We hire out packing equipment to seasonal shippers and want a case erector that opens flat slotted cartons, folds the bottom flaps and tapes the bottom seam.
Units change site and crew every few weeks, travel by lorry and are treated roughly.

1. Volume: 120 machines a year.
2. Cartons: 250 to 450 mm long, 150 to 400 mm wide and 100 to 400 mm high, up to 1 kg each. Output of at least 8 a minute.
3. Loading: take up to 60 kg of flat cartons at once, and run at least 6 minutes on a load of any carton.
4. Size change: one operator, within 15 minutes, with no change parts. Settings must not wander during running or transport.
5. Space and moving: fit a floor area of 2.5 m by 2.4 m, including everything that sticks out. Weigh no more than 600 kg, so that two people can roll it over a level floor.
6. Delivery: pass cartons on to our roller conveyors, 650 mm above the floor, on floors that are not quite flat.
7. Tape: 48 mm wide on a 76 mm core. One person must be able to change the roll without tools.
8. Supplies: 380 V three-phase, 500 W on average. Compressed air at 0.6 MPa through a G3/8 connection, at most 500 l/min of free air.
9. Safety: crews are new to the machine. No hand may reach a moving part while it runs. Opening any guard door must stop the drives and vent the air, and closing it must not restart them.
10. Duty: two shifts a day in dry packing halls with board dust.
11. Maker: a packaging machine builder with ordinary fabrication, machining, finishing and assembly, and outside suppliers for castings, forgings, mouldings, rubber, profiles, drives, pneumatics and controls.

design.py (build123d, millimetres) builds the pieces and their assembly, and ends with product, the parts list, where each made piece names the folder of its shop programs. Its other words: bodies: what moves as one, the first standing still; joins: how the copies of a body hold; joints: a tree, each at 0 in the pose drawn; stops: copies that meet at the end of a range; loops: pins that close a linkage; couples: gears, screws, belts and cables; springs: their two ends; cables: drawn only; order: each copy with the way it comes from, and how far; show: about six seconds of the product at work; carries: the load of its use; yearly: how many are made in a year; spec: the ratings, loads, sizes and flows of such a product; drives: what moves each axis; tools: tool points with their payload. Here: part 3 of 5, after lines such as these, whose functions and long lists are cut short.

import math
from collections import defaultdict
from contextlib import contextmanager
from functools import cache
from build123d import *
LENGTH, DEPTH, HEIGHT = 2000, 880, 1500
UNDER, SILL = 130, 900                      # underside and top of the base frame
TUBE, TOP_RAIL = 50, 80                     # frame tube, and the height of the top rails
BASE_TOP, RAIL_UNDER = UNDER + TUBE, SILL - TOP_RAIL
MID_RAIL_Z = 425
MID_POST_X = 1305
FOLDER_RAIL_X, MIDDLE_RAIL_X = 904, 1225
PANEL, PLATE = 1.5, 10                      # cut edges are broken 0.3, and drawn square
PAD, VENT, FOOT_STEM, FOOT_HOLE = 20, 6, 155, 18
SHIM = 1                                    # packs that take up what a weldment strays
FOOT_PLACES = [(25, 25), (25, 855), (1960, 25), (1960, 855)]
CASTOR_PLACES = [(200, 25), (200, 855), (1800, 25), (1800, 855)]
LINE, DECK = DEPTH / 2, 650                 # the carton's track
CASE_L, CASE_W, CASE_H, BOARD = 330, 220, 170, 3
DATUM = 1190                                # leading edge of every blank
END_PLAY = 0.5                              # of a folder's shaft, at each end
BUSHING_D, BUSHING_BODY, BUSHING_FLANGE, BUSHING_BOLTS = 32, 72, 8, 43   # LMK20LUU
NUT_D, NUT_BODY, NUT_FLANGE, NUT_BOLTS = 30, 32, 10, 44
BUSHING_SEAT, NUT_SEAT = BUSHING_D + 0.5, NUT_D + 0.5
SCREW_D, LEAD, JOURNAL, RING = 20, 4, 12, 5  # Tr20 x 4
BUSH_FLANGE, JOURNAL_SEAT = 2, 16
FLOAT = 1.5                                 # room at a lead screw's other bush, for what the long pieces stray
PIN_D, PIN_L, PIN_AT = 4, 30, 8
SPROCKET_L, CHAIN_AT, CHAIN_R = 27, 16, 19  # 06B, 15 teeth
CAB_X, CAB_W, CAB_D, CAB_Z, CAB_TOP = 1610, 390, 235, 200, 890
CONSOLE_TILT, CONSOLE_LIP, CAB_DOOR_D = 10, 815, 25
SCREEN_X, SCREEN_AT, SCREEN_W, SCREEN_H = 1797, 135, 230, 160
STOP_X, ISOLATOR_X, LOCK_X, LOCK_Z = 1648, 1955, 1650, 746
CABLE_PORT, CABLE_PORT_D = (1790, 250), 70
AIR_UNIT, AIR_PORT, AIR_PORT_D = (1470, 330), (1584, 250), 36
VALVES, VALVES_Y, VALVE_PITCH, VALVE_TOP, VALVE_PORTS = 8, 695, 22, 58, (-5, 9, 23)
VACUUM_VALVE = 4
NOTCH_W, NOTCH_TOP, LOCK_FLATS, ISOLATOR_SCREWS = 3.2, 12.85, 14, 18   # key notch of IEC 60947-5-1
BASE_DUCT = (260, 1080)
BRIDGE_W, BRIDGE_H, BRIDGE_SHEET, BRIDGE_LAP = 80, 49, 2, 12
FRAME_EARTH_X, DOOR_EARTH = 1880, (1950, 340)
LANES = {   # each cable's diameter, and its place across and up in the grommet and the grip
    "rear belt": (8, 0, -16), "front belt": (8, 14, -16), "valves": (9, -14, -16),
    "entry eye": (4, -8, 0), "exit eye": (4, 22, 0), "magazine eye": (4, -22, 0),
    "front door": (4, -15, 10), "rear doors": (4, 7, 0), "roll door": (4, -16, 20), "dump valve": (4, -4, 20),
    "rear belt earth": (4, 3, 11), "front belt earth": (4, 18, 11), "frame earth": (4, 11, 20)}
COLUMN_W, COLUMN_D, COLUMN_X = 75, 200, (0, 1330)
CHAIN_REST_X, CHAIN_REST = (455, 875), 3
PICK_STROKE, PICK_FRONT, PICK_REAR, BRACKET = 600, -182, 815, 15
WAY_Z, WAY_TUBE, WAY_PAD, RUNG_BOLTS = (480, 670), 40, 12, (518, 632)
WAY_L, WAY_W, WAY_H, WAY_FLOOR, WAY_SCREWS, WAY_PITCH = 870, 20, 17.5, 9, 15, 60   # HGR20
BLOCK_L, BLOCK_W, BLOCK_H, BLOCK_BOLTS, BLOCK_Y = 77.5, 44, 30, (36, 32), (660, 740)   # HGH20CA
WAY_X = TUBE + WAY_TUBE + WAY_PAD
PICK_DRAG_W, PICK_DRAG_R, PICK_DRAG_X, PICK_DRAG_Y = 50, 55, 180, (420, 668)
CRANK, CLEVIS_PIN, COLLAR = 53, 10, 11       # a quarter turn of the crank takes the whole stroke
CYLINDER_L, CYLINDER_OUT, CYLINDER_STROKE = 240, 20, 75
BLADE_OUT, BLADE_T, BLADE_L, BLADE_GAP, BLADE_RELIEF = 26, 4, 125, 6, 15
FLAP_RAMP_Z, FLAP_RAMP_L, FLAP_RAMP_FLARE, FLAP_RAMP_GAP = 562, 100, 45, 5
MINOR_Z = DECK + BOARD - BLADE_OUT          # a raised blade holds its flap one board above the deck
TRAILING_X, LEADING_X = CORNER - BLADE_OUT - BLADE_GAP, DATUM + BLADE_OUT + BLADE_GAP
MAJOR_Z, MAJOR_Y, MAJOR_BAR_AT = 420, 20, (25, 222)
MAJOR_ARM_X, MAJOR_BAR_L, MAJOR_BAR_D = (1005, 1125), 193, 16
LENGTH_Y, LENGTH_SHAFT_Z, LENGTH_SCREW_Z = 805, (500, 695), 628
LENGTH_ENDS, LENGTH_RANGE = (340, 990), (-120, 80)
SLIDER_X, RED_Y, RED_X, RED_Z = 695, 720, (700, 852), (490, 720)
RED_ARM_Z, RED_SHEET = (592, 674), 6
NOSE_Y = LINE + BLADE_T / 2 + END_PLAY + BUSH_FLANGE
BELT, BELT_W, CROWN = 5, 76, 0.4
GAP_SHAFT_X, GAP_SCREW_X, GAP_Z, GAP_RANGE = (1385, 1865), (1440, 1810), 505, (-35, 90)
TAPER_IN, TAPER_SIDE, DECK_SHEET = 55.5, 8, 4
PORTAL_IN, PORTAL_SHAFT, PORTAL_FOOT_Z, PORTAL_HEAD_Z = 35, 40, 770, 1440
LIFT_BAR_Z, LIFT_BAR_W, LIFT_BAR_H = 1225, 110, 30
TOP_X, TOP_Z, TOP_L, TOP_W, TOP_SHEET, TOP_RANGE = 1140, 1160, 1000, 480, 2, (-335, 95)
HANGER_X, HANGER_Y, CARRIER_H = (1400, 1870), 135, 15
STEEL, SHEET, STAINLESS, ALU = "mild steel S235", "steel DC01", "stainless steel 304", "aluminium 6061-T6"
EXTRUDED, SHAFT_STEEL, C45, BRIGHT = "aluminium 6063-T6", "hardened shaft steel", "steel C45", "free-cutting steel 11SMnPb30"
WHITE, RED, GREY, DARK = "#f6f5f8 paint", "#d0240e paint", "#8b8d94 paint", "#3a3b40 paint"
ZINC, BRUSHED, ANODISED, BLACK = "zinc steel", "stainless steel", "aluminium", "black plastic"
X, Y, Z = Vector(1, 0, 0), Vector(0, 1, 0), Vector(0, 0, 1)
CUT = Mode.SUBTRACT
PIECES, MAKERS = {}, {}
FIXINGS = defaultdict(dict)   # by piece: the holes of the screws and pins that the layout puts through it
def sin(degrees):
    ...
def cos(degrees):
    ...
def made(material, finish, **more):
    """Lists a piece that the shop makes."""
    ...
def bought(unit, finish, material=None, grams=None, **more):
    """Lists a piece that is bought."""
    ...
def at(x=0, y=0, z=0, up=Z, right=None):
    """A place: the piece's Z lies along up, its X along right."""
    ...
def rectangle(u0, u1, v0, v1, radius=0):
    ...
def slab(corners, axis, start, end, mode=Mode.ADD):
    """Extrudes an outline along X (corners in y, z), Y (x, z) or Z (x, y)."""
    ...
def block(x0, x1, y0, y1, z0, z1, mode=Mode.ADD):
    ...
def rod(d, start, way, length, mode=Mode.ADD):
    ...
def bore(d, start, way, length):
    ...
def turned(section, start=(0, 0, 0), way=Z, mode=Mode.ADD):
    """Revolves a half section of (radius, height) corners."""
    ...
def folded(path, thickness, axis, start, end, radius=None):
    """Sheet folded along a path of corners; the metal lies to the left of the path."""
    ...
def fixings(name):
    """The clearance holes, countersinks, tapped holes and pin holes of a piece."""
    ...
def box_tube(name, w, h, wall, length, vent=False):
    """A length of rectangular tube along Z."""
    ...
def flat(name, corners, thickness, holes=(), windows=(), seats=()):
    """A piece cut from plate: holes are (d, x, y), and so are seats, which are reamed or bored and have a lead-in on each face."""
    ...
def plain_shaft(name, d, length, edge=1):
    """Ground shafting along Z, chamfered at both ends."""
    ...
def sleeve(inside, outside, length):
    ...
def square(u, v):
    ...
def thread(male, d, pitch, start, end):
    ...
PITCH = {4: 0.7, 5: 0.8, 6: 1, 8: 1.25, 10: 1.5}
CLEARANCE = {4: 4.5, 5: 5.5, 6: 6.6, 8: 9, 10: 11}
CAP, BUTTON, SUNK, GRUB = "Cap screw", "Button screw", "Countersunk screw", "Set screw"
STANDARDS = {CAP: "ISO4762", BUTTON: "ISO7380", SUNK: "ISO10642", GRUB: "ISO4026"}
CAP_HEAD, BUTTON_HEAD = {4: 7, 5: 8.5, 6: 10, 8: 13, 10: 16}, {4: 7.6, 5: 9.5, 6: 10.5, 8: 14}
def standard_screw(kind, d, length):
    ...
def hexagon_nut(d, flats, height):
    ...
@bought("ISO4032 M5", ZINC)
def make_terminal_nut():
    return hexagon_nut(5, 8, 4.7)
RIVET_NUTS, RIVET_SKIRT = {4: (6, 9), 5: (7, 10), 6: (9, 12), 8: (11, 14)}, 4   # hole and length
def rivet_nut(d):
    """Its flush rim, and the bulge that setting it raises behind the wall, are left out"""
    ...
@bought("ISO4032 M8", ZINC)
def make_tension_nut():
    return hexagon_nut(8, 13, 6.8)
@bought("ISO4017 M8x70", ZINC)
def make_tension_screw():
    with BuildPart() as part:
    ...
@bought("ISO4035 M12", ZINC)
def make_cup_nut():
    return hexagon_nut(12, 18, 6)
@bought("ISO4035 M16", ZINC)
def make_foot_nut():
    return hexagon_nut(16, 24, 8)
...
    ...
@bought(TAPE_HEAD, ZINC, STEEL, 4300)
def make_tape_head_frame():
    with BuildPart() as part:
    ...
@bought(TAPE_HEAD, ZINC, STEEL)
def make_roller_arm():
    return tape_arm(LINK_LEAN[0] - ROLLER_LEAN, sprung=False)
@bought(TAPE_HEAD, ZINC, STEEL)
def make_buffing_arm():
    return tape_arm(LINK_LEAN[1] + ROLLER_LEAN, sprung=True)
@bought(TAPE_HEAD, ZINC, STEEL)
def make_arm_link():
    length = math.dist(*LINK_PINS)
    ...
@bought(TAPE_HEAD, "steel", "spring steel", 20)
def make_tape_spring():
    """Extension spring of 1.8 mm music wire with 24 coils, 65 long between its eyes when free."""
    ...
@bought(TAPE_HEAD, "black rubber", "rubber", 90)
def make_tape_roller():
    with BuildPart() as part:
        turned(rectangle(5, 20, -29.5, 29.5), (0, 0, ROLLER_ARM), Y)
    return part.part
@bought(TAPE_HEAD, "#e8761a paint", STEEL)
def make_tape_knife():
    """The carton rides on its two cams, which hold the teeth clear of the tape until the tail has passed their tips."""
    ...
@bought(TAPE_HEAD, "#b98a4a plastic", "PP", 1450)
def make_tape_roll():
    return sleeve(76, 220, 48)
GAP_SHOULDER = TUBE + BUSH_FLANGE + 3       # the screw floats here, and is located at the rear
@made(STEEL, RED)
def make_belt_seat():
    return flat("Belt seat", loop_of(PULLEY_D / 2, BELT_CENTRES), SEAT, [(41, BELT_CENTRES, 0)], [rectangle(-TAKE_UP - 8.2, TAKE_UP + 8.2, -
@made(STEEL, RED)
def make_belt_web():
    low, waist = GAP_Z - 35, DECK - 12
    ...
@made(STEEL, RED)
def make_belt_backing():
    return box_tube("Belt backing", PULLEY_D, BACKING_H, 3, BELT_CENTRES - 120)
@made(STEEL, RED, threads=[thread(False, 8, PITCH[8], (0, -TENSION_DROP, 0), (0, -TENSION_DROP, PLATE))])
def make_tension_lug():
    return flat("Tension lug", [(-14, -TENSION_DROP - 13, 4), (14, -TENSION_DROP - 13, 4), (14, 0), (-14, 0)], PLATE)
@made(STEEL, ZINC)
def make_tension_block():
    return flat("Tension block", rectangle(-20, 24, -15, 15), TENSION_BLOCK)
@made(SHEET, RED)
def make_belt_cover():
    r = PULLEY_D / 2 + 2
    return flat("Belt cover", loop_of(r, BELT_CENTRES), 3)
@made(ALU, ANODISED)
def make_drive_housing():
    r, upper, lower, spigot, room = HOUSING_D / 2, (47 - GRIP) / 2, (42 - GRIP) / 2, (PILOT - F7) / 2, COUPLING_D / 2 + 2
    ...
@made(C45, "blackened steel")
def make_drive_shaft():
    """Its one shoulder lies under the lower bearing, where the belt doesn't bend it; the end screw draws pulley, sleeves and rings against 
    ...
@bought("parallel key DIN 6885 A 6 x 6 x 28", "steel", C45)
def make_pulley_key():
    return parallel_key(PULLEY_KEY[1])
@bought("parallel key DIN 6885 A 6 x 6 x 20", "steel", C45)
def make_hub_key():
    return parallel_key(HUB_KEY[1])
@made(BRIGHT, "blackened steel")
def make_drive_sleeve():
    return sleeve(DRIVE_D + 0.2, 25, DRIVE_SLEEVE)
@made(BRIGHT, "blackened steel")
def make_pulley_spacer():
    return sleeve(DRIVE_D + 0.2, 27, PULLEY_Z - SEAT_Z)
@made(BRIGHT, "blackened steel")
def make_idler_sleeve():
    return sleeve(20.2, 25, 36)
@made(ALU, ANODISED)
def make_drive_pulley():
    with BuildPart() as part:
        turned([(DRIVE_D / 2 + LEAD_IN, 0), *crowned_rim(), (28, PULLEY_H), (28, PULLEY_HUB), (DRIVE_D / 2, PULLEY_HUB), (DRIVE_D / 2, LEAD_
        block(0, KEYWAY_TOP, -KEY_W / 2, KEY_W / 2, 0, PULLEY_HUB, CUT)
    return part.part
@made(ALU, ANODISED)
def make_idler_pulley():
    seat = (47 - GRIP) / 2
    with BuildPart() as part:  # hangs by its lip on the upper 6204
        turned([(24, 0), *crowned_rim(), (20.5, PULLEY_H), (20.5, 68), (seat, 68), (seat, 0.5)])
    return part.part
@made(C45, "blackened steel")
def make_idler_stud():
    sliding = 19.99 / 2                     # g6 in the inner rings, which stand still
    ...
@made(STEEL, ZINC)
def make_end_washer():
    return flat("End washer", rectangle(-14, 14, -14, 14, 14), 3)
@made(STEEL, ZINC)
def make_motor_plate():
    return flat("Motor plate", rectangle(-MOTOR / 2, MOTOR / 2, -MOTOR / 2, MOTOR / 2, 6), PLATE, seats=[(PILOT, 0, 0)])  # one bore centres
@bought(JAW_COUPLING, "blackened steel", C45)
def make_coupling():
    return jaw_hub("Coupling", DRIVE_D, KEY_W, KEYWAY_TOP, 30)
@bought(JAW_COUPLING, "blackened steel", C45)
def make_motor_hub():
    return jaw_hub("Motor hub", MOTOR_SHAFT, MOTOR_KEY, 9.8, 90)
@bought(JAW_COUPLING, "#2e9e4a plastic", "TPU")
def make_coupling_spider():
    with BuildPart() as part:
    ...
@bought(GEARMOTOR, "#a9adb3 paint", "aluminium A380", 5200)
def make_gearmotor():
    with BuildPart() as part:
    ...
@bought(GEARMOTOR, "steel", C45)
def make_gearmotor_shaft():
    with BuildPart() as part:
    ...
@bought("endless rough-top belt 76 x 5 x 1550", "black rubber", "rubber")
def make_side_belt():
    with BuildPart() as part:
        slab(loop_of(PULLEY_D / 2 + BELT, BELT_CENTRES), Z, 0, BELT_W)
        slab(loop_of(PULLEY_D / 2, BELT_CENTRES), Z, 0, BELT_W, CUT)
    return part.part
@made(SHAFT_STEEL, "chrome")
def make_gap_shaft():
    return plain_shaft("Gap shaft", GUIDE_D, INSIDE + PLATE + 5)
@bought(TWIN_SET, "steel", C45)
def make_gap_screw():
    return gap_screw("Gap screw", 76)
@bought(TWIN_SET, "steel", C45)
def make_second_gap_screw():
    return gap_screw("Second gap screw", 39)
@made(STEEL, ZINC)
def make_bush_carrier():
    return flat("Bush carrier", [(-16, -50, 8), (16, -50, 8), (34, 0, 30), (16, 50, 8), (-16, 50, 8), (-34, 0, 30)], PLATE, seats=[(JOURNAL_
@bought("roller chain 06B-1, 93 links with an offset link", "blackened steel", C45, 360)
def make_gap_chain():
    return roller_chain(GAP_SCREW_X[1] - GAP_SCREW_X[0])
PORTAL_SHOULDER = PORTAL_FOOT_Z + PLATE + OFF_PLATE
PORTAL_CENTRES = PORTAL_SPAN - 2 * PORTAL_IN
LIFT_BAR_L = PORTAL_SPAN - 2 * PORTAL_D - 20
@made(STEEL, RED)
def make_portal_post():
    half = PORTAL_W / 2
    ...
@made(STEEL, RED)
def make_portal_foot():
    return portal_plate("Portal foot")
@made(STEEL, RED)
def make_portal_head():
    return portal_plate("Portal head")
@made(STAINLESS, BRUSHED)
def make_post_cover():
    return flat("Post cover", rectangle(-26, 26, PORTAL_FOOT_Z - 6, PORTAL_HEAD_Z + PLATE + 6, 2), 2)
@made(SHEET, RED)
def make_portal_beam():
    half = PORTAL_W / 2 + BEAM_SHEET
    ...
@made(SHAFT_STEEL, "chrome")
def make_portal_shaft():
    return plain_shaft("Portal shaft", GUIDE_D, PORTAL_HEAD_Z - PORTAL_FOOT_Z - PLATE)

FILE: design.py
def portal_screw(name, top):
    return lead_screw(name, PORTAL_HEAD_Z - BUSH_FLANGE - FLOAT - PORTAL_SHOULDER, 12, top + FLOAT, stop_rings(LIFT_BAR_Z - PORTAL_SHOULDER, TOP_RANGE))


@bought(LEAD_SET, "steel", C45)
def make_front_portal_screw():
    return portal_screw("Front portal screw", 90)


@bought(LEAD_SET, "steel", C45)
def make_rear_portal_screw():
    return portal_screw("Rear portal screw", 42)


@bought("roller chain 06B-1, 164 links", "blackened steel", C45, 640)
def make_portal_chain():
    return roller_chain(PORTAL_CENTRES)


@made(STEEL, RED)
def make_lift_bar():
    return box_tube("Lift bar", LIFT_BAR_W, LIFT_BAR_H, 2, LIFT_BAR_L)


@made(STEEL, RED)
def make_lift_slider():
    half = [(65, -28, 4), (65, 28, 4), (11, 28, 2), (11, 38, 2), (45, 45, 4), (45, 95, 4)]
    corners = half + [(-x, y, r) for x, y, r in reversed(half)]
    return flat("Lift slider", corners, PLATE, [(NUT_SEAT, 0, 0), (BUSHING_SEAT, PORTAL_SHAFT, 0)])


@made(ALU, ANODISED)
def make_plate_carrier():
    return flat("Plate carrier", rectangle(HANGER_X[0] - 15, HANGER_X[1] + 15, -15, 15), CARRIER_H)


@made(STAINLESS, BRUSHED)
def make_hanger():
    return plain_shaft("Hanger", 14, LIFT_BAR_Z - CARRIER_H - TOP_Z - TOP_SHEET)


@made(STAINLESS, GREY)
def make_top_plate():
    with BuildPart() as part:
        folded([(0, 50 * sin(12)), (50 * cos(12), 0), (TOP_L, 0)], TOP_SHEET, Y, -TOP_W / 2, TOP_W / 2)
        fillet([edge for edge in part.edges() if abs(edge.length - TOP_SHEET) < 1e-6], 5)
    return part.part


# ---------------------------------------------------------------- cabinet and controls

CAB_FRONT = CAB_DOOR_D - CAB_D              # front edge of the cabinet's walls
CONSOLE_DROP = (CAB_D - PANEL) * sin(CONSOLE_TILT) / cos(CONSOLE_TILT)
CONSOLE = Pos(0, -PANEL, CAB_TOP) * Rot(CONSOLE_TILT, 0, 0)
RESET_AT, GLAND_AT, EARTH_AT = (-165, 770), (1900, -90), (1690, -45)


def cabinet_side(name, holes=(), windows=()):
    under = PANEL / cos(CONSOLE_TILT)
    corners = [(-PANEL, CAB_Z), (-PANEL, CAB_TOP - under), (PANEL - CAB_D, CAB_TOP - under - CONSOLE_DROP + PANEL * sin(CONSOLE_TILT) / cos(CONSOLE_TILT), PANEL),
               (PANEL - CAB_D, CONSOLE_LIP), (CAB_FRONT, CONSOLE_LIP), (CAB_FRONT, CAB_Z)]
    return flat(name, corners, PANEL, holes, windows)


def key_notch(x, y):
    """Keeps a 22 mm operator from turning in its hole."""
    return rectangle(x - NOTCH_W / 2, x + NOTCH_W / 2, y, y + NOTCH_TOP)


@made(SHEET, WHITE)
def make_left_cabinet_side():
    return cabinet_side("Left cabinet side")


@made(SHEET, WHITE)
def make_right_cabinet_side():
    return cabinet_side("Right cabinet side", [(22.5, *RESET_AT)], [key_notch(*RESET_AT)])


@made(SHEET, WHITE)
def make_cabinet_back():
    with BuildPart() as part:
        folded([(-CAB_D, CAB_Z), (-PANEL, CAB_Z), (-PANEL, CAB_TOP - 2)], PANEL, X, CAB_X + PANEL, CAB_X + CAB_W - PANEL)
        bore(CABLE_PORT_D, (CABLE_PORT[0], -PANEL, CABLE_PORT[1]), -Y, PANEL)
        bore(20.5, (*GLAND_AT, CAB_Z), Z, PANEL)  # M20 gland
        fixings("Cabinet back")
    return part.part


@made(SHEET, WHITE)
def make_console():
    run = (CAB_D - PANEL) / cos(CONSOLE_TILT)
    lip = CAB_TOP - CONSOLE_DROP - CONSOLE_LIP
    with BuildPart() as part:
        folded([(-0.5, 0), (-run, 0), (-run - lip * sin(CONSOLE_TILT), -lip * cos(CONSOLE_TILT))], PANEL, X, CAB_X, CAB_X + CAB_W)
        slab(rectangle(SCREEN_X - 96, SCREEN_X + 96, -SCREEN_AT - 69, -SCREEN_AT + 69, 1), Z, -PANEL, 0, CUT)  # 7 inch cut-out, 192 x 138
        for x in (STOP_X, ISOLATOR_X):
            bore(22.5, (x, -SCREEN_AT, 0), -Z, PANEL)  # IEC 60947-5-1, 22 mm
            slab(key_notch(x, -SCREEN_AT), Z, -PANEL, 0, CUT)
        fixings("Console")
    return part.part


@made(SHEET, WHITE)
def make_cabinet_door():
    with BuildPart() as part:
        folded([(CAB_X, CAB_FRONT), (CAB_X, -CAB_D), (CAB_X + CAB_W, -CAB_D), (CAB_X + CAB_W, CAB_FRONT)], PANEL, Z, CAB_Z + 3, CONSOLE_LIP - 3)
        with BuildSketch(Plane.XZ.offset(CAB_D)), Locations((LOCK_X, LOCK_Z)):  # double D, so that the lock can't turn
            Circle(16.5 / 2)
            Rectangle(LOCK_FLATS + 0.3, 20, mode=Mode.INTERSECT)
        extrude(amount=-PANEL, mode=CUT)
        fixings("Cabinet door")
    return part.part


@made(SHEET, WHITE)
def make_lock_keeper():
    return flat("Lock keeper", [(0, -40), (20, -25, 3), (20, 25, 3), (0, 40)], PANEL)


@made(STEEL, WHITE)
def make_board_spacer():
    return flat("Board spacer", rectangle(-9, 9, -9, 9, 3), 12)


@made(STEEL, WHITE)
def make_earth_boss():
    return flat("Earth boss", rectangle(-9, 9, -9, 9, 3), 8)


@made("galvanised steel DX51D", ZINC)
def make_mounting_board():
    return flat("Mounting board", rectangle(CAB_X + 25, CAB_X + CAB_W - 15, 300, 800, 4), 2.5)


@bought("DIN rail 35 x 7.5", ZINC, STEEL)
def make_din_rail():
    with BuildPart() as part:
        half = [(13.5, 0), (13.5, 6.5), (17.5, 6.5), (17.5, 7.5), (12.5, 7.5), (12.5, 1)]
        slab(half + [(-y, z) for y, z in reversed(half)], X, -170, 170)
        fixings("Din rail")
    return part.part


def rail_device(width, low, high, depth, nose):
    """A case that clips over a 35 mm DIN rail (EN 60715), with its terminal steps above and below the nose."""
    with BuildPart() as part:
        block(-width / 2, width / 2, -low, high, 5, depth - nose)
        block(-width / 2, width / 2, 14 - low, high - 14, depth - nose, depth)
        block(-width / 2, width / 2, -17.5, 17.5, 6.5, 7.5, CUT)
        slab([(-17, 6.5), (-17, 6), (-17.6, 5), (17, 5), (17, 6.5)], X, -width / 2, width / 2, CUT)
        with Locations(*((0, y, depth - nose) for y in (7 - low, high - 7))):
            with GridLocations(7.5, 0, int(width / 7.5), 1):
                Cylinder(2.2, 8, mode=CUT)  # terminal screws
        for y in (-20.5, -17.5):
            block(-width / 2, width / 2, y, y + 1.5, 5 if y < -20 else 7.5, 24, CUT)  # frees the latch
    return part.part


@bought("PLC 24 V 10 W, 24 inputs, 16 transistor outputs of 0.5 A", "dark grey plastic", "PC-ABS", 650)
def make_plc():
    return rail_device(175, 45, 45, 85, 20)


@bought("safety relay 24 V, 2 channels, 3 contacts of 6 A and a signal contact, monitored manual reset", "#e8c400 plastic", "PA6", 200)
def make_safety_relay():
    return rail_device(22.5, 50, 50, 120, 25)


@bought("power supply 380 V to 24 V 5 A, with fuse", ANODISED, ALU, 650)
def make_power_supply():
    return rail_device(40, 62, 62, 118, 8)


@bought("circuit breaker 3 poles, C6", "white plastic", "PA6", 330)
def make_breaker():
    return rail_device(54, 42, 42, 78, 22)


@bought("contactor 9 A, coil 24 V, with mirror contact and overload relay 0.63 to 1 A", "dark grey plastic", "PA6", 480)
def make_contactor():
    return rail_device(45, 80, 40, 98, 25)


@bought("terminal strip, 40 ways of 2.5 mm2, with earth terminals", "#8b8d94 plastic", "PA6", 380)
def make_terminal_strip():
    return rail_device(260, 28, 28, 48, 12)


@bought("touch panel 7 inch 24 V 8 W", "dark grey plastic", "PC-ABS", 620)
def make_touch_panel():
    with BuildPart() as part:
        slab(rectangle(-SCREEN_W / 2, SCREEN_W / 2, -SCREEN_H / 2, SCREEN_H / 2, 6), Z, 0, 7)
        slab(rectangle(-95, 95, -68, 68, 3), Z, -32, 0)
        block(-96, 96, -66, 66, 6, 7, CUT)
        fixings("Touch panel")
    return part.part


@bought("touch panel 7 inch 24 V 8 W", "#1478e6 plastic", "glass", 60)
def make_touch_glass():
    with BuildPart() as part:
        block(-94.5, 94.5, -64.5, 64.5, 6, 6.8)
    return part.part


def panel_body(name, width, depth):
    """A contact block whose M22 neck comes up through a 1.5 mm panel, with a lug in the hole's notch."""
    with BuildPart() as part:
        slab(rectangle(-width / 2, width / 2, -width / 2, width / 2, 3), Z, -depth, -PANEL)
        rod(22, (0, 0, -PANEL), Z, PANEL + 8)
        block(0.1 - NOTCH_W / 2, NOTCH_W / 2 - 0.1, 0, NOTCH_TOP - 0.25, -PANEL, -0.2)
        fixings(name)
    return part.part


NECK = [thread(True, 22, 1.5, (0, 0, 0), (0, 0, 8))]
CAP_THREAD = [thread(False, 22, 1.5, (0, 0, 0), (0, 0, 9))]


@bought("contact block 22 mm, 2 contacts, 24 V", BLACK, "PA6", 45, threads=NECK)
def make_contact_block():
    return panel_body("Contact block", 32, 48)


@bought("emergency stop mushroom head 40", "#d81e14 plastic", "PA6", 25, threads=CAP_THREAD)
def make_stop_mushroom():
    with BuildPart() as part:
        turned([(11, 0), (15, 0), (15, 20), (21, 22), (21, 36, 5), (0, 36), (0, 9), (11, 9)])
    return part.part


@bought("reset button head 22 mm", "#1e50c8 plastic", "PA6", 12, threads=CAP_THREAD)
def make_reset_head():
    with BuildPart() as part:
        turned([(11, 0), (15, 0), (15, 12), (11, 12), (11, 14), (0, 14), (0, 9), (11, 9)])
    return part.part


@bought("main isolator 3 poles, 380 V 20 A", BLACK, "PA6", 130, threads=NECK)
def make_isolator():
    return panel_body("Isolator", 46, 62)


@bought("isolator handle with lockable plate", "#f0a800 plastic", "PA6", 25, threads=CAP_THREAD)
def make_isolator_plate():
    with BuildPart() as part:
        slab(rectangle(-26, 26, -26, 26, 4), Z, 0, 12)
        bore(22, (0, 0, 0), Z, 9)
        bore(10.1, (0, 0, 0), Z, 12)
        fixings("Isolator plate")
    return part.part


@bought("isolator handle with lockable plate", "#d81e14 plastic", "PA6", 15)
def make_isolator_knob():
    with BuildPart() as part:
        turned([(0, 8.1), (7, 8.1), (7, 8.95), (5, 8.95), (5, 12.05), (21, 12.05), (21, 20), (0, 20)])
        slab(rectangle(-21, 21, -5, 5, 4), Z, 20, 32)
    return part.part


@bought("quarter-turn cam lock M16", "chrome", "zinc", threads=[thread(True, 16, 1, (0, 0, 0), (0, 0, 5))])
def make_lock_case():
    with BuildPart() as part:
        turned([(5.03, 5), (8, 5), (8, -PANEL), (11, -PANEL), (11, -26.4), (5.03, -26.4)])
        for side in (-1, 1):
            block(side * LOCK_FLATS / 2, side * 9, -8, 8, -PANEL, 5, CUT)
    return part.part


@bought("quarter-turn cam lock M16", "chrome", "zinc")
def make_lock_cam():
    with BuildPart() as part:
        turned([(0, 9), (7, 9), (7, 5.05), (5, 5.05), (5, -27), (0, -27)])
        slab(rectangle(-32, 9, -9, 9, 6), Z, -29.5, -26.5)
        block(-1, 1, -5, 5, 6, 9, CUT)
    return part.part


@bought("bezel nut M16 x 1", "chrome", "zinc", threads=[thread(False, 16, 1, (0, 0, 0), (0, 0, 5))])
def make_lock_bezel():
    return sleeve(16, 23, 5)


@bought("ISO4762 M5x10", ZINC)
def make_earth_stud():
    return standard_screw(CAP, 5, 10)


@bought("earth ring lug M5 with serrated lock washer", "tin", "copper")
def make_earth_lug():
    with BuildPart() as part:
        slab(rectangle(-5, 16, -5, 5, 5), Z, 0, 1)
        rod(6, (11, 0, 0), Z, 12)
        bore(5.3, (0, 0, 0), Z, 1)
    return part.part


@bought("cable gland M20 x 1.5", BLACK, "PA6", threads=[thread(True, 20, 1.5, (0, 0, 0), (0, 0, 9))])
def make_mains_gland():
    with BuildPart() as part:
        add(Pos(0, 0, -24) * hexagon_nut(11, 24, 24))
        turned(rectangle(5.5, 10, 0, 9))
    return part.part


@bought("gland nut M20 x 1.5", BLACK, "PA6", threads=[thread(False, 20, 1.5, (0, 0, 0), (0, 0, 6))])
def make_gland_nut():
    return hexagon_nut(20, 26, 6)


def grommet(d, sheet):
    r = d / 2
    with BuildPart() as part:
        turned([(r - 3, -2), (r + 3, -2), (r + 3, 0), (r, 0), (r, sheet), (r + 0.8, sheet), (r - 1, sheet + 3), (r - 3, sheet + 3)])
    return part.part


@bought("open grommet 70", "black rubber", "rubber")
def make_cable_grommet():
    return grommet(CABLE_PORT_D, 2 * PANEL)


@bought("cable grip: split frame with a rubber insert for each cable", BLACK, "PA6", 120)
def make_cable_grip():
    middle = CABLE_PORT[1] - BASE_TOP
    with BuildPart() as part:  # frame and inserts are one
        slab([(-52, 0), (52, 0), (52, 8), (34, 8), (34, middle + 32, 6), (-34, middle + 32, 6), (-34, 8), (-52, 8)], Y, -11, 11)
        for d, x, z in LANES.values():
            bore(d, (x, -11, middle + z), Y, 22)
        fixings("Cable grip")
    return part.part


@bought("open grommet 36", "black rubber", "rubber")
def make_air_grommet():
    return grommet(AIR_PORT_D, PANEL)


@bought("filter, regulator and lubricator G3/8 with gauge and 24 V soft-start and dump valve", ANODISED, "aluminium A380", 1400)
def make_air_unit():
    with BuildPart() as part:  # hangs on the plane y = 0
        block(-80, 80, -4, 0, -15, 45)
        block(-75, 75, -62, -4, -18, 18)
        for x in (-45, 10):
            turned([(0, -105), (12, -105), (21, -90), (21, -18), (0, -18)], (x, -36, 0))
        rod(34, (-45, -36, 18), Z, 45)
        rod(18, (10, -36, 18), Z, 25)
        block(42, 68, -50, -22, 18, 55)
        rod(12, (55, -62, 0), -Y, 8)  # sets how slowly the pressure rises
        rod(40, (-45, -62, 0), -Y, 20)
        bore(15, (-75, -36, 0), X, 12)  # G3/8 inlet
        fixings("Air unit")
    return part.part


@bought("valve terminal: five 5/2, two 5/3 and one 3/2 solenoid valves 24 V 2 W, a sensor socket on each, multi-pin plug", ANODISED, ALU, 1500)
def make_valve_bank():
    with BuildPart() as part:
        block(-22, 22, -110, 110, 0, 24)
        for k in range(VALVES):
            y = VALVE_PITCH * (k - (VALVES - 1) / 2)
            block(-16, 45, y - 9, y + 9, 24, VALVE_TOP - 8)
            for line, (x, d) in enumerate(zip(VALVE_PORTS, (11, 11, 9))):
                if (k, line) != (VACUUM_VALVE, 1):  # the 3/2 valve has one outlet
                    rod(d, (x, y, VALVE_TOP - 8), Z, 8)  # push-in fittings and a keyed M8 plug
        block(22, 50, -108, -90, 3, 21)  # keyed multi-pin plug
        rod(17, (22, 99, 12), X, 28)  # air inlet
        fixings("Valve bank")
    return part.part


@bought("diffuse photo-eye 24 V with M8 plug", "#1e50c8 plastic", "PBT-GF30", 20)
def make_photo_eye():
    with BuildPart() as part:
        block(-17, 17, -10, 10, 0, 12)
        rod(9, (-17, 0, 6), -X, 10)  # keyed M8 plug
        bore(8, (0, 10, 6), -Y, 1)  # lens
        fixings("Photo eye")
    return part.part


# ---------------------------------------------------------------- fitting

COPIES, PLACE, BODY, BARRELS = defaultdict(list), {}, {}, {}
JOINS, JOINTS, STOPS, COUPLES, LOOPS, DRIVES = [], [], [], [], [], []
ORDER, RIVETING = [], {}
benches, carriers = [ORDER], ["frame"]


def facing(y, x=0, z=0):
    """For a plate drawn in (x, z), whose rear face lies at y."""
    return at(x, y, z, -Y, X)


def across(x, y=0, z=0):
    """For a plate drawn in (y, z), whose left face lies at x."""
    return at(x, y, z, X, Y)


def along_y(x, y, z):
    return at(x, y, z, Y, -X)


def spot(place, x=0, y=0, z=0):
    return (place * Pos(x, y, z)).position


def heading(place, way):
    return spot(place, *way) - place.position


def listed(vector):
    return [round(value, 4) + 0 for value in vector]


def way_in(come, far):
    return {"path": [listed(move) for move in come]} if isinstance(come, list) else {"from": listed(come), "travel": far}


def copy_of(name, place, body=None):
    COPIES[name].append(place)
    copy = f"{name}-{len(COPIES[name])}"
    PLACE[copy], BODY[copy] = place, body or carriers[-1]
    return copy


def step(copies, come=Z, far=120, **how):
    benches[-1].append({"put": copies, **(how or way_in(come, far))})
    return copies


def put(name, place, come=Z, far=120, body=None, **how):
    """One copy, in the order of assembly: it comes from the side that come names."""
    return step([copy_of(name, place, body)], come, far, **how)[0]


def put_unit(parts, come=Z, far=120):
    """The parts of one bought unit, each as (name, place) or (name, place, body)."""
    return step([copy_of(*part) for part in parts], come, far)


@contextmanager
def bench(name, come=Z, far=120):
    """What is built aside first, and then goes in as one."""
    benches.append([])
    yield
    steps = benches.pop()
    benches[-1] += [{"group": name, "steps": steps}, {"put": ["@" + name], **way_in(come, far)}]


@contextmanager
def moving(body):
    carriers.append(body)
    yield
    carriers.pop()


def join(kind, copy, *others):
    JOINS.extend([copy, other, kind] for other in others)
    return copy


def weld(copy, *others):
    return join("weld", copy, *others)

def hole(copy, kind, d, start, way, depth):
    """Enters a hole in a piece's fixings, in that piece's own coordinates."""
    back = PLACE[copy].inverse()
    start, way = Vector(listed(spot(back, *start))), heading(back, way)
    FIXINGS[copy.rpartition("-")[0]][kind, d, *(round(value, 2) for value in (*start, *way))] = kind, d, start, way, depth


def takes_rivet_nuts(*tubes):
    """A tube's wall is too thin for a thread: rivet nuts are set in it now, when its weldment comes from coating."""
    RIVETING.update({tube: (benches[-1], benches[-1][-1]) for tube in tubes})

def rivet_nuts(d, points, way, tube):
    name, (outside, length), (steps, after) = f"Rivet nut M{d}", RIVET_NUTS[d], RIVETING[tube]
    MAKERS[name] = lambda: rivet_nut(d)
    PIECES[name] = {"bought": f"flush blind rivet nut M{d}", "finish": ZINC, "material": "cold-heading steel C10C",
                    "threads": [thread(False, d, PITCH[d], (0, 0, RIVET_SKIRT), (0, 0, length))]}
    copies = []
    for point in points:
        hole(tube, "clear", outside, point, way, 6)
        copies.append(join("crimp", copy_of(name, Location(Plane(point, z_dir=way)), BODY[tube]), tube))   # upset behind the wall
    steps.insert(steps.index(after) + 1, {"put": copies, **way_in(-way, length + 2)})


def screws(kind, d, length, points, way, through, into, grip=0, deeper=0, far=0):
    """Screws whose heads bear at the points and whose shanks run along way; the thread begins grip under the head.
    Those on pieces that turn, swing or travel go in with medium thread locker."""
    name = f"{kind} M{d}x{length}"
    MAKERS[name] = lambda: standard_screw(kind, d, length)
    PIECES[name] = {"bought": f"{STANDARDS[kind]} M{d}x{length}", "finish": "blackened steel" if kind == GRUB else ZINC}
    if into in RIVETING:
        rivet_nuts(d, [Vector(point) + way * grip for point in points], way, into)
    copies = []
    for point in map(Vector, points):
        for copy in through:
            hole(copy, "clear", CLEARANCE[d], point, way, length)
        if kind == SUNK:
            hole(through[0], "countersink", 2.26 * d, point, way, 0)
        if into and into not in RIVETING:
            hole(into, "tapped", d, point + way * grip, way, length - grip + 1.5 * PITCH[d] + deeper)
        copies.append(copy_of(name, Location(Plane(point, z_dir=-way)), BODY[into or through[0]]))
    return step(copies, -way, far or length + 2)


def inside_screws(d, length, points, way, tube, size, wall, into, through=(), sheets=0):
    """Cap screws that go in by a hole in a tube's near wall, at the points, and clamp its far wall."""
    for point in points:
        hole(tube, "clear", CAP_HEAD[d] + 1, Vector(point), way, wall + 1)
    screws(CAP, d, length, [Vector(point) + way * (size - wall) for point in points], way, [tube, *through], into, wall + sheets, far=size + length + 30)


def nuts(points, way):
    return step([copy_of("Terminal nut", Location(Plane(point, z_dir=way))) for point in points], way, 16)


def shims(d, points, way, come):
    """Packs for screws that run along way, slid in from the side and made up to the gap that is found."""
    name = f"Shim pack {d}"
    MAKERS[name] = lambda: sleeve(d + 0.2, d + 6, SHIM)
    PIECES[name] = {"bought": f"shim rings DIN 988 {d} x {d + 6}, pack of 1 mm", "finish": "steel", "material": "spring steel"}
    return step([copy_of(name, Location(Plane(Vector(point), z_dir=way))) for point in points], come, 35)


def earth(copy, point, out, right, length=10):
    """A lug under a screw of its own, on bare metal; gives the point where its wire leaves."""
    place = at(*point, out, right)
    step([copy_of("Earth lug", place, BODY[copy])], out, 20)
    screws(CAP, 5, length, [spot(place, z=1)], -out, [], copy, 1)
    return spot(place, 11, 0, 12)


def pin(centre, come, hub, *others, reach=25):
    """A spring pin across a hub and its shaft."""
    for copy in (hub, *others):
        hole(copy, "pin", PIN_D, centre + come * reach, -come, 2 * reach)
    return join("press", put("Spring pin", Location(Plane(centre - come * PIN_L / 2, z_dir=come)), come, PIN_L + 15, BODY[hub]), hub, *others)


def pinned(name, place, shaft, come=None, far=50, height=PIN_AT, side=Y):
    """Slides a hub on to its shaft and pins it."""
    hub = put(name, place, come or heading(place, Z), far, BODY[shaft])
    pin(spot(place, z=height), heading(place, side), hub, shaft)
    return hub


def bush(name, point, way, seat):
    """A flanged bush, pressed in along way."""
    return join("press", put(name, Location(Plane(point, z_dir=way)), -way, 25, BODY[seat]), seat)


def bolt_nut(copy, plate):
    place = PLACE[copy]
    screws(CAP, 6, 16, [spot(place, x, 0, -NUT_FLANGE) for x in (-NUT_BOLTS / 2, NUT_BOLTS / 2)], heading(place, Z), [copy], plate, NUT_FLANGE, 3)


def ball_bushing(place, plate):
    copy = put("Ball bushing", place, heading(place, -Z), BUSHING_BODY + 10, BODY[plate])
    ring = square(BUSHING_BOLTS / 2 * cos(45), BUSHING_BOLTS / 2 * sin(45))
    screws(CAP, 5, 16, [spot(place, x, y, -BUSHING_FLANGE) for x, y in ring], heading(place, Z), [copy], plate, BUSHING_FLANGE, 2)
    return copy


def screw_and_nut(name, start, nut_place, plate, body, far):
    """A lead screw with its nut, pushed through the plate that the nut is bolted to."""
    up = heading(nut_place, -Z)
    screw, nut = put_unit([(name, at(*start, up), body), ("Lead nut", nut_place, BODY[plate])], up, far)
    bolt_nut(nut, plate)
    return screw, nut


def bearing(name, place, come, inner_body, outer_body, far=60):
    return put_unit([(f"{name} bearing inner", place, inner_body), (f"{name} bearing outer", place, outer_body)], come, far)


def joint(name, kind, on, point, axis, limits=None, stops=(), **more):
    """A joint, named as the body that it moves; stops are the pairs that meet at the two ends of its range."""
    JOINTS.append({"name": name, "type": kind, "on": on, "moves": name, "at": listed(point), "axis": listed(axis),
                   **({"range": list(limits)} if limits else {}), **more})
    STOPS.extend({"joint": name, "at": end, "between": list(pair)} for end, pair in zip(limits or (), stops))


def adjuster(name, on, axis, limits, screw, nut, **more):
    """A slide that a self-locking lead screw sets, between the screw's stop rings."""
    joint(name, "slide", on, PLACE[nut].position, axis, limits, [(nut, screw)] * 2, holds_by=[nut, screw], **more)
    joint(BODY[screw], "hinge", on, PLACE[screw].position, axis)
    COUPLES.append({"follows": BODY[screw], "drive": name, "ratio": -360 / LEAD, "between": [screw, nut], "unit": True})


def chain(name, first, second, on):
    """Closes a chain round two sprockets, so that the second screw turns with the first."""
    start, up = PLACE[first].position, heading(PLACE[first], Z)
    copy = put(name, at(*start, up, (PLACE[second].position - start).normalized()), body=on, in_place="threaded")
    axis = next(entry["axis"] for entry in JOINTS if entry["name"] == BODY[first])
    joint(BODY[second], "hinge", on, PLACE[second].position, axis)
    COUPLES.append({"follows": BODY[second], "drive": BODY[first], "between": [second, first], "belt": copy})


def crank_on(shaft, centre, toward, come):
    return pinned("Crank", at(*(centre - come * PLATE / 2), come, toward), shaft, far=150, height=PLATE / 2)


def collar_on(shaft, point, up, right, come):
    return pinned("Shaft collar", at(*point, up, right), shaft, come, 150, (COLLAR + 1) / 2)


def blade_on(shaft, x, toward, come):
    """The blade of a minor folder, hanging down with its edge toward the carton."""
    up = toward.cross(Z)
    place = at(x, LINE, MINOR_Z, up, toward)
    with bench(BODY[shaft] + " blade", come, 100):
        hub = put("Blade hub", place * Pos(0, 0, BLADE_T / 2))
        weld(put("Folder blade", place * Pos(0, 0, -BLADE_T / 2), -up), hub)
    pin(spot(place, z=(BLADE_T + PLATE) / 2), -toward, hub, shaft)


def swing_cylinder(name, plate, crank, stud, normal, valves, axis, limits, speed, far=30):
    """The cylinder that swings a crank: its eye sits on a pivot that is screwed to the plate, its fork on a pin in the crank.
    The piston's cushions end the swing both ways."""
    on, eye, end = BODY[plate], stud + normal * CYLINDER_OUT, spot(PLACE[crank], CRANK, 0, PLATE / 2)
    along = (end - eye).normalized()
    place = at(*eye, along.cross(valves), along)
    out = Pos((end - eye).length - CYLINDER_L, 0, 0)
    with bench(name + " cylinder", -along, far):
        barrel, piston = put_unit([("Cylinder barrel", place, name + " barrel"), ("Cylinder rod", place * out, name + " rod")])
        put("Cylinder pivot", at(*stud, normal), -normal, 30, on)
    put("Pivot washer", at(*(stud + normal * PIVOT_L), normal), normal, 10, on)
    screws(CAP, 10, 40, [stud + normal * (PIVOT_L + 2)], -normal, [], plate, PIVOT_L + 2)
    put("Clevis pin", at(*end, normal), normal, 28, name + " rod")
    put("Clevis clip", at(*(end - normal * 11.2), normal, valves), -valves, 15, name + " rod")
    joint(name, "hinge", on, spot(PLACE[crank], z=PLATE / 2), axis, limits)
    joint(name + " barrel", "hinge", on, eye, normal)
    joint(name + " rod", "slide", name + " barrel", end, along)
    LOOPS.append({"between": [name + " rod", name], "at": listed(end), "axis": listed(normal)})
    DRIVES.append({"joint": name, "by": [barrel, piston], "rated": 14, "peak": 23, "speed": speed})  # 32 bore at 0.6 MPa on the crank, less friction
    BARRELS[name] = place


# ---------------------------------------------------------------- 1. base frame, welded and coated as one

NEAR, FAR = TUBE / 2, DEPTH - TUBE / 2
BASE_Z, TOP_RAIL_Z, MID_TOP = UNDER + TUBE / 2, SILL - TOP_RAIL / 2, MID_RAIL_Z + TUBE / 2
base_rails = {NEAR: put("Front base rail", across(0, NEAR, BASE_Z))}
left_cross, folder_cross, middle_cross, right_cross = (
    weld(put(f"{name} cross rail", along_y(x, TUBE, BASE_Z)), base_rails[NEAR])
    for name, x in (("Left", NEAR), ("Folder", FOLDER_RAIL_X), ("Middle", MIDDLE_RAIL_X), ("Right", LENGTH - NEAR)))
base_rails[FAR] = weld(put("Rear base rail", across(0, FAR, BASE_Z)), left_cross, folder_cross, middle_cross, right_cross)
chain_runner = weld(put("Chain runner", along_y(PICK_DRAG_X, TUBE, BASE_TOP - TUBE / 4)), *base_rails.values())
weld(put("Cable bridge", at(CABLE_PORT[0], TUBE - BRIDGE_LAP, BASE_TOP)), *base_rails.values())
uprights = {(x, y): weld(put(name, at(x, y, BASE_TOP, Z, right)), base_rails[y]) for name, x, y, right in (
    ("Way upright", NEAR, NEAR, Y), ("Upright", MID_POST_X, NEAR, Y), ("Upright", MID_POST_X, FAR, Y),
    ("Way upright", NEAR, FAR, Y), ("Hinge upright", LENGTH - NEAR, FAR, X), ("Corner upright", LENGTH - NEAR, NEAR, -Y))}
long_mid = weld(put("Long mid rail", across(TUBE, FAR, MID_RAIL_Z), Y), uprights[NEAR, FAR], uprights[MID_POST_X, FAR])
mid_rails = {y: weld(put(name, across(MID_POST_X + NEAR, y, MID_RAIL_Z), out), uprights[MID_POST_X, y], uprights[LENGTH - NEAR, y])
             for name, y, out in (("Front mid rail", NEAR, -Y), ("Rear mid rail", FAR, Y))}
short_uprights = [weld(put("Short upright", at(x, FAR, MID_TOP, Z, right)), long_mid)
                  for x, right in ((LENGTH_ENDS[0] - PLATE - NEAR, X), (LENGTH_ENDS[1] + PLATE + SHIM + NEAR, -X))]
top_rails = {FAR: weld(put("Rear top rail", across(0, FAR, TOP_RAIL_Z)), *short_uprights, *(uprights[x, FAR] for x in (NEAR, MID_POST_X, LENGTH - NEAR))),
             NEAR: weld(put("Front top rail", across(MID_POST_X - NEAR, NEAR, TOP_RAIL_Z)), uprights[MID_POST_X, NEAR], uprights[LENGTH - NEAR, NEAR])}
left_top = weld(put("Left top rail", along_y(NEAR, 0, TOP_RAIL_Z)), uprights[NEAR, NEAR], top_rails[FAR])
weld(put("Rail cap", across(MID_POST_X - NEAR - 3, NEAR, TOP_RAIL_Z), -X), top_rails[NEAR])
for x, y in FOOT_PLACES + CASTOR_PLACES:
    weld(put("Foot pad", at(x, y, UNDER - PAD), -Z), base_rails[y])
wheel_pad = weld(put("Wheel pad", across(0, LENGTH_Y, LENGTH_SCREW_Z), -Y), uprights[NEAR, FAR])
rear_bracket = weld(put("Rear pick bracket", facing(DEPTH - TUBE), -Y), uprights[NEAR, FAR])
gap_plates = {}
for name, y, face in (("Front gap plate", NEAR, TUBE - PLATE / 2), ("Rear gap plate", FAR, DEPTH - TUBE + PLATE / 2)):
    for x, right in zip(GAP_SCREW_X, (X, -X)):
        up = right.cross(Z)
        gap_plates[x, y] = weld(put(name, at(x, face - up.Y * PLATE / 2, GAP_Z, up, right)), mid_rails[y])

SIDES = list(zip(COLUMN_X, (X, -X)))        # each lift column, with the way into the magazine


def column_level(x, inward, z):
    """For a flat piece in a lift column, with its underside at z; the right one lies turned over."""
    return at(x, 0, z if inward.X > 0 else z + PLATE, Z * inward.X, inward)


columns, column_feet = [], []
for (x, inward), post in zip(SIDES, (uprights[NEAR, NEAR], uprights[MID_POST_X, NEAR])):
    columns.append(weld(put("Lift column", at(x, -COLUMN_D / 2, UNDER, Z, inward), -Y), post, base_rails[NEAR]))
    column_feet.append(weld(put("Column foot", column_level(x, inward, BASE_TOP), inward), columns[-1]))
front_bracket = weld(put("Front pick bracket", facing(PICK_FRONT), X), columns[0])
trough = weld(put("Chain trough", at(COLUMN_W, 0, UNDER), -Y, 200), base_rails[NEAR], columns[0])
for x in CHAIN_REST_X:
    weld(put("Chain rest", at(x, 0, BASE_TOP - SPROCKET_L - 0.7 - CHAIN_REST), -Z), trough)
takes_rivet_nuts(*base_rails.values(), left_cross, folder_cross, middle_cross, right_cross, *uprights.values(), *mid_rails.values(),
                 *short_uprights, *top_rails.values(), left_top, chain_runner)

for x, y in FOOT_PLACES:
    hole(base_rails[y], "clear", FOOT_HOLE, Vector(x, y, UNDER), Z, 6)
    with bench(f"foot {x} {y}", -Z, 50):
        put("Levelling foot", at(x, y, 0))
        put("Foot nut", at(x, y, UNDER - PAD - 8), Z, 60)
for x, y in CASTOR_PLACES:   # swivel and wheel bearings left out
    put_unit([(name, at(x, y, UNDER - PAD, Z, X if x < LENGTH / 2 else -X)) for name in ("Castor fork", "Castor wheel")], -Z, 25)
valve_bank = put("Valve bank", at(MIDDLE_RAIL_X, VALVES_Y, BASE_TOP))
screws(CAP, 5, 35, [(MIDDLE_RAIL_X, VALVES_Y + y, BASE_TOP + 24) for y in (-99, 99)], -Z, [valve_bank], middle_cross, 24)
base_duct = put("Base duct", at(BASE_DUCT[0], FAR, BASE_TOP), Z, 60)
screws(BUTTON, 5, 12, [(x, FAR, BASE_TOP + 2) for x in (BASE_DUCT[0] + 40, sum(BASE_DUCT) / 2, BASE_DUCT[1] - 40)], -Z, [base_duct], base_rails[FAR], 2, far=80)
frame_earth = earth(base_rails[NEAR], Vector(FRAME_EARTH_X, NEAR, BASE_TOP), Z, X)

# The pick carriage's rails lie on a ladder of their own, which is machined whole and then bolted to the left uprights
WAY_START, pick_blocks = (DEPTH - WAY_L) / 2, {}
with bench("pick ways", X, 60):
    way_tubes = [put("Way tube", along_y(TUBE + WAY_TUBE / 2, 0, WAY_Z[0]))]
    rungs = {y: weld(put("Way rung", across(TUBE, y)), way_tubes[0]) for y in (NEAR, FAR)}
    way_tubes.append(weld(put("Way tube", along_y(TUBE + WAY_TUBE / 2, 0, WAY_Z[1])), *rungs.values()))
    pads = [weld(put("Way pad", across(TUBE + WAY_TUBE, WAY_START, z), X), tube) for z, tube in zip(WAY_Z, way_tubes)]
    for z, pad, places in zip(WAY_Z, pads, (BLOCK_Y[:1], BLOCK_Y)):
        rail = put("Pick rail", at(WAY_X, WAY_START, z, Y, Z), X, 30)
        screws(CAP, 5, 16, [(WAY_X + WAY_FLOOR, WAY_START + y, z) for y in WAY_HOLES], -X, [rail], pad, WAY_FLOOR, far=30)
        for y in places:
            pick_blocks[y, z] = put("Pick block", at(WAY_X, y, z, Y, Z), Y, DEPTH - y + BLOCK_L, "pick")
for y, rung in rungs.items():
    screws(CAP, 8, 25, [(TUBE + PLATE, y, z) for z in RUNG_BOLTS], -X, [rung], uprights[NEAR, y], PLATE)

# ---------------------------------------------------------------- 2. red carriage with the trailing folder

with bench("red carriage", -Y, 120):
    with moving("carton length"):
        slider = put("Length slider", across(SLIDER_X))
        slider_face = weld(put("Slider face", facing(RED_Y + 2 * PLATE), -Y), slider)
        for z in LENGTH_SHAFT_Z:
            ball_bushing(at(SLIDER_X + PLATE, LENGTH_Y, z, -X), slider)
        with bench("red cantilever", -Y):
            red_plate = put("Red plate", facing(RED_Y + PLATE))
            lower = weld(put("Lower red arm", at(z=RED_ARM_Z[0]), -Y), red_plate)
            web = weld(put("Red web", across(TRAILING_X - 32)), lower, red_plate)
            nose = weld(put("Red nose", facing(NOSE_Y + PLATE, TRAILING_X, MINOR_Z)), lower)
            weld(put("Upper red arm", at(z=RED_ARM_Z[1])), web, red_plate)
            weld(put("Red hood", at(z=RED_Z[1])), red_plate)
            bush("Folder bush", (TRAILING_X, NOSE_Y, MINOR_Z), Y, nose)
            bush("Folder bush", (TRAILING_X, RED_Y + PLATE, MINOR_Z), -Y, red_plate)
        screws(CAP, 8, 20, [(x, RED_Y, z) for x in (722, 752) for z in (520, 700)], Y, [red_plate], slider_face, PLATE)
    with moving("trailing minor"):
        shaft = put("Trailing shaft", at(TRAILING_X, TRAILING_START, MINOR_Z, Y), -Y, 350)
        blade_on(shaft, TRAILING_X, X, -Y)
        collar_on(shaft, Vector(TRAILING_X, RED_Y + PLATE + BUSH_FLANGE + END_PLAY, MINOR_Z), Y, Z, Y)
        crank = crank_on(shaft, Vector(TRAILING_X, RED_Y + 2 * PLATE + CYLINDER_OUT, MINOR_Z), -X * sin(45) - Z * cos(45), Y)
    swing_cylinder("trailing minor", slider_face, crank, Vector(TRAILING_STUD[0], RED_Y + 2 * PLATE, TRAILING_STUD[1]), Y, -Z, -Y, (0, 90), 300)
    length_screw, length_nut = screw_and_nut("Length screw", (LENGTH_SHOULDER, LENGTH_Y, LENGTH_SCREW_Z),
                                             at(SLIDER_X + PLATE, LENGTH_Y, LENGTH_SCREW_Z, -X), slider, "length screw", 760)
    shafts = [put("Length shaft", across(LENGTH_ENDS[0], LENGTH_Y, z), X, 400) for z in LENGTH_SHAFT_Z]
    length_plates = []
    for x, out in zip(LENGTH_ENDS, (-X, X)):
        with bench(f"length plate {x}", out, 400):
            length_plates.append(put("Length plate", across(x + (out.X - 1) * PLATE / 2)))
            bush("Journal bush", (x, LENGTH_Y, LENGTH_SCREW_Z), out, length_plates[-1])
        for z, shaft in zip(LENGTH_SHAFT_Z, shafts):
            screws(CAP, 8, 25, [(x + out.X * PLATE, LENGTH_Y, z)], -out, length_plates[-1:], shaft, PLATE)
LENGTH_BOLTS = (520, 680)
shims(8, [(LENGTH_ENDS[1] + PLATE, FAR, z) for z in LENGTH_BOLTS], X, Y)
for x, out, plate, post, pack in zip(LENGTH_ENDS, (-X, X), length_plates, short_uprights, (0, SHIM)):
    screws(CAP, 8, 25, [(x, FAR, z) for z in LENGTH_BOLTS], out, [plate], post, PLATE + pack)
adjuster("carton length", "frame", X, LENGTH_RANGE, length_screw, length_nut)

# ---------------------------------------------------------------- 3. major folders, taper frame and leading folder

with bench("major folders", Z, 150):
    folders = []
    for name, out, face in (("front major", -Y, MAJOR_X[0]), ("rear major", Y, MAJOR_X[1])):
        axis = out.cross(Z)
        pivot = Vector(face, LINE, MAJOR_Z) + out * MAJOR_Y
        with moving(name), bench(name, out, 100):
            shaft = put("Major shaft", at(*(pivot + axis * (PLATE + 2)), -axis, out))
            with bench(name + " arms", axis, 230):
                bar = put("Folder bar", at(*(pivot - axis * 5 + out * MAJOR_BAR_AT[0] + Z * MAJOR_BAR_AT[1]), -axis))
                arms = [weld(put("Bowed arm", at(x - axis.X * PLATE / 2, pivot.Y, pivot.Z, axis, out), way), bar) for x, way in zip(MAJOR_ARM_X, (-X, X))]
            for x, arm in zip(MAJOR_ARM_X, arms):
                pin(Vector(x, pivot.Y, pivot.Z), -Z, arm, shaft)
            crank = crank_on(shaft, pivot - axis * CYLINDER_OUT, out * sin(45) - Z * cos(45), axis)
            for x, inward in zip(MAJOR_X, (X, -X)):
                collar_on(shaft, Vector(x, pivot.Y, pivot.Z) + inward * (BUSH_FLANGE + END_PLAY), inward, out, -inward)
        folders.append((name, crank, Vector(face, LINE, MAJOR_PIN_Z) - out * MAJOR_STUD, axis))
    major_plates = []
    for x, inward in zip(MAJOR_X, (X, -X)):
        with bench(f"major plate {x:.0f}", -inward, 40):
            major_plates.append(put("Major plate", at(x - inward.X * PLATE, LINE, 0, inward, Y * inward.X)))
            for y in (-MAJOR_Y, MAJOR_Y):
                bush("Folder bush", (x, LINE + y, MAJOR_Z), -inward, major_plates[-1])
    for (name, crank, stud, axis), plate in zip(folders, major_plates):
        swing_cylinder(name, plate, crank, stud, -axis, -Z, axis, (-90, 0), 225)
MAJOR_BOLTS = (-50, 70)
shims(8, [spot(PLACE[major_plates[0]], y, BASE_Z) for y in MAJOR_BOLTS], -X, Z)
for plate, rail, pack in zip(major_plates, (folder_cross, middle_cross), (SHIM, 0)):
    screws(CAP, 8, 25, [spot(PLACE[plate], y, BASE_Z, PLATE) for y in MAJOR_BOLTS], heading(PLACE[plate], -Z), [plate], rail, PLATE + pack)

with bench("taper frame", Z, 150):
    taper_sides, taper_feet = [], []
    with moving("leading minor"):
        shaft = put("Leading shaft", at(LEADING_X, LINE - TAPER_IN - 11, MINOR_Z, Y))
        blade_on(shaft, LEADING_X, -X, -Y)
        crank = crank_on(shaft, Vector(LEADING_X, LINE + TAPER_IN - CYLINDER_OUT, MINOR_Z), X * sin(45) - Z * cos(45), Y)
        for out in (-Y, Y):
            collar_on(shaft, Vector(LEADING_X, LINE, MINOR_Z) + out * (TAPER_IN - BUSH_FLANGE - END_PLAY), -out, X, out)
    for out in (Y, -Y):
        with bench(f"taper side {len(taper_sides) + 1}", out, 40):
            taper_sides.insert(0, put("Taper side", facing(LINE + out.Y * (TAPER_IN + TAPER_SIDE / 2) + TAPER_SIDE / 2)))
            if out.Y < 0:
                weld(put("Flap ramp", at(DATUM + FLAP_RAMP_GAP, LINE - TAPER_IN - TAPER_SIDE, FLAP_RAMP_Z), out), taper_sides[0])
            bush("Folder bush", Vector(LEADING_X, LINE, MINOR_Z) + out * TAPER_IN, out, taper_sides[0])
        if out.Y > 0:
            swing_cylinder("leading minor", taper_sides[0], crank, Vector(LEADING_STUD[0], LINE + TAPER_IN, LEADING_STUD[1]), -Y, -Z, Y, (0, 90), 300)
    for x in TAPER_FEET_X:
        taper_feet.append(put("Taper foot", at(x, LINE, BASE_TOP), -Z))
        for side, out in zip(taper_sides, (-1, 1)):
            screws(SUNK, 5, 20, [(x + dx, LINE + out * (TAPER_IN + TAPER_SIDE / 2), BASE_TOP) for dx in (-9, 9)], Z, taper_feet[-1:], side, PLATE)
    deck = put("Deck", at(0, LINE, DECK - DECK_SHEET))
    for side, out in zip(taper_sides, (-1, 1)):
        screws(SUNK, 4, 12, [(x, LINE + out * (TAPER_IN + TAPER_SIDE / 2), DECK) for x in (1305, 1490, 1960)], -Z, [deck], side, DECK_SHEET)
for x, foot, rail in zip(TAPER_FEET_X, taper_feet, (middle_cross, right_cross)):
    for y in (-88, 88):
        screws(CAP, 8, 25, [(x, LINE + y, BASE_TOP + PLATE)], -Z, [foot], rail, PLATE)

# ---------------------------------------------------------------- 4. side belts on their gap screws

BELT_SIDES = (("rear belt", Y), ("front belt", -Y))
WEB_FACE = CASE_W / 2 + BELT
gap_screws, gap_nuts, gap_sprockets, belt_units, motor_earths = [], defaultdict(list), [], {}, {}
for x, body in zip(GAP_SCREW_X, ("gap screw", "second gap screw")):
    bush("Journal bush", (x, TUBE, GAP_Z), -Y, gap_plates[x, NEAR])
    screw, *pair = put_unit([(body.capitalize(), at(x, GAP_SHOULDER, GAP_Z, Y), body),
                             *(("Gap nut", at(x, LINE + out.Y * WEB_FACE, GAP_Z, out), name + " gap") for name, out in BELT_SIDES)], Y, DEPTH)
    gap_screws.append(screw)
    for (name, _), nut in zip(BELT_SIDES, pair):
        gap_nuts[name].append(nut)
    face = DEPTH - TUBE + PLATE
    with bench(body + " carrier", Y, 90):
        carrier = put("Bush carrier", facing(face + PLATE, x, GAP_Z))
        bush("Journal bush", (x, face, GAP_Z), Y, carrier)
    screws(CAP, 6, 20, [(x, face + PLATE, GAP_Z + z) for z in (-40, 40)], -Y, [carrier], gap_plates[x, FAR], PLATE)
    gap_sprockets.append(pinned("Sprocket", at(x, face + PLATE + 0.1, GAP_Z, Y, Z), screw, far=80))
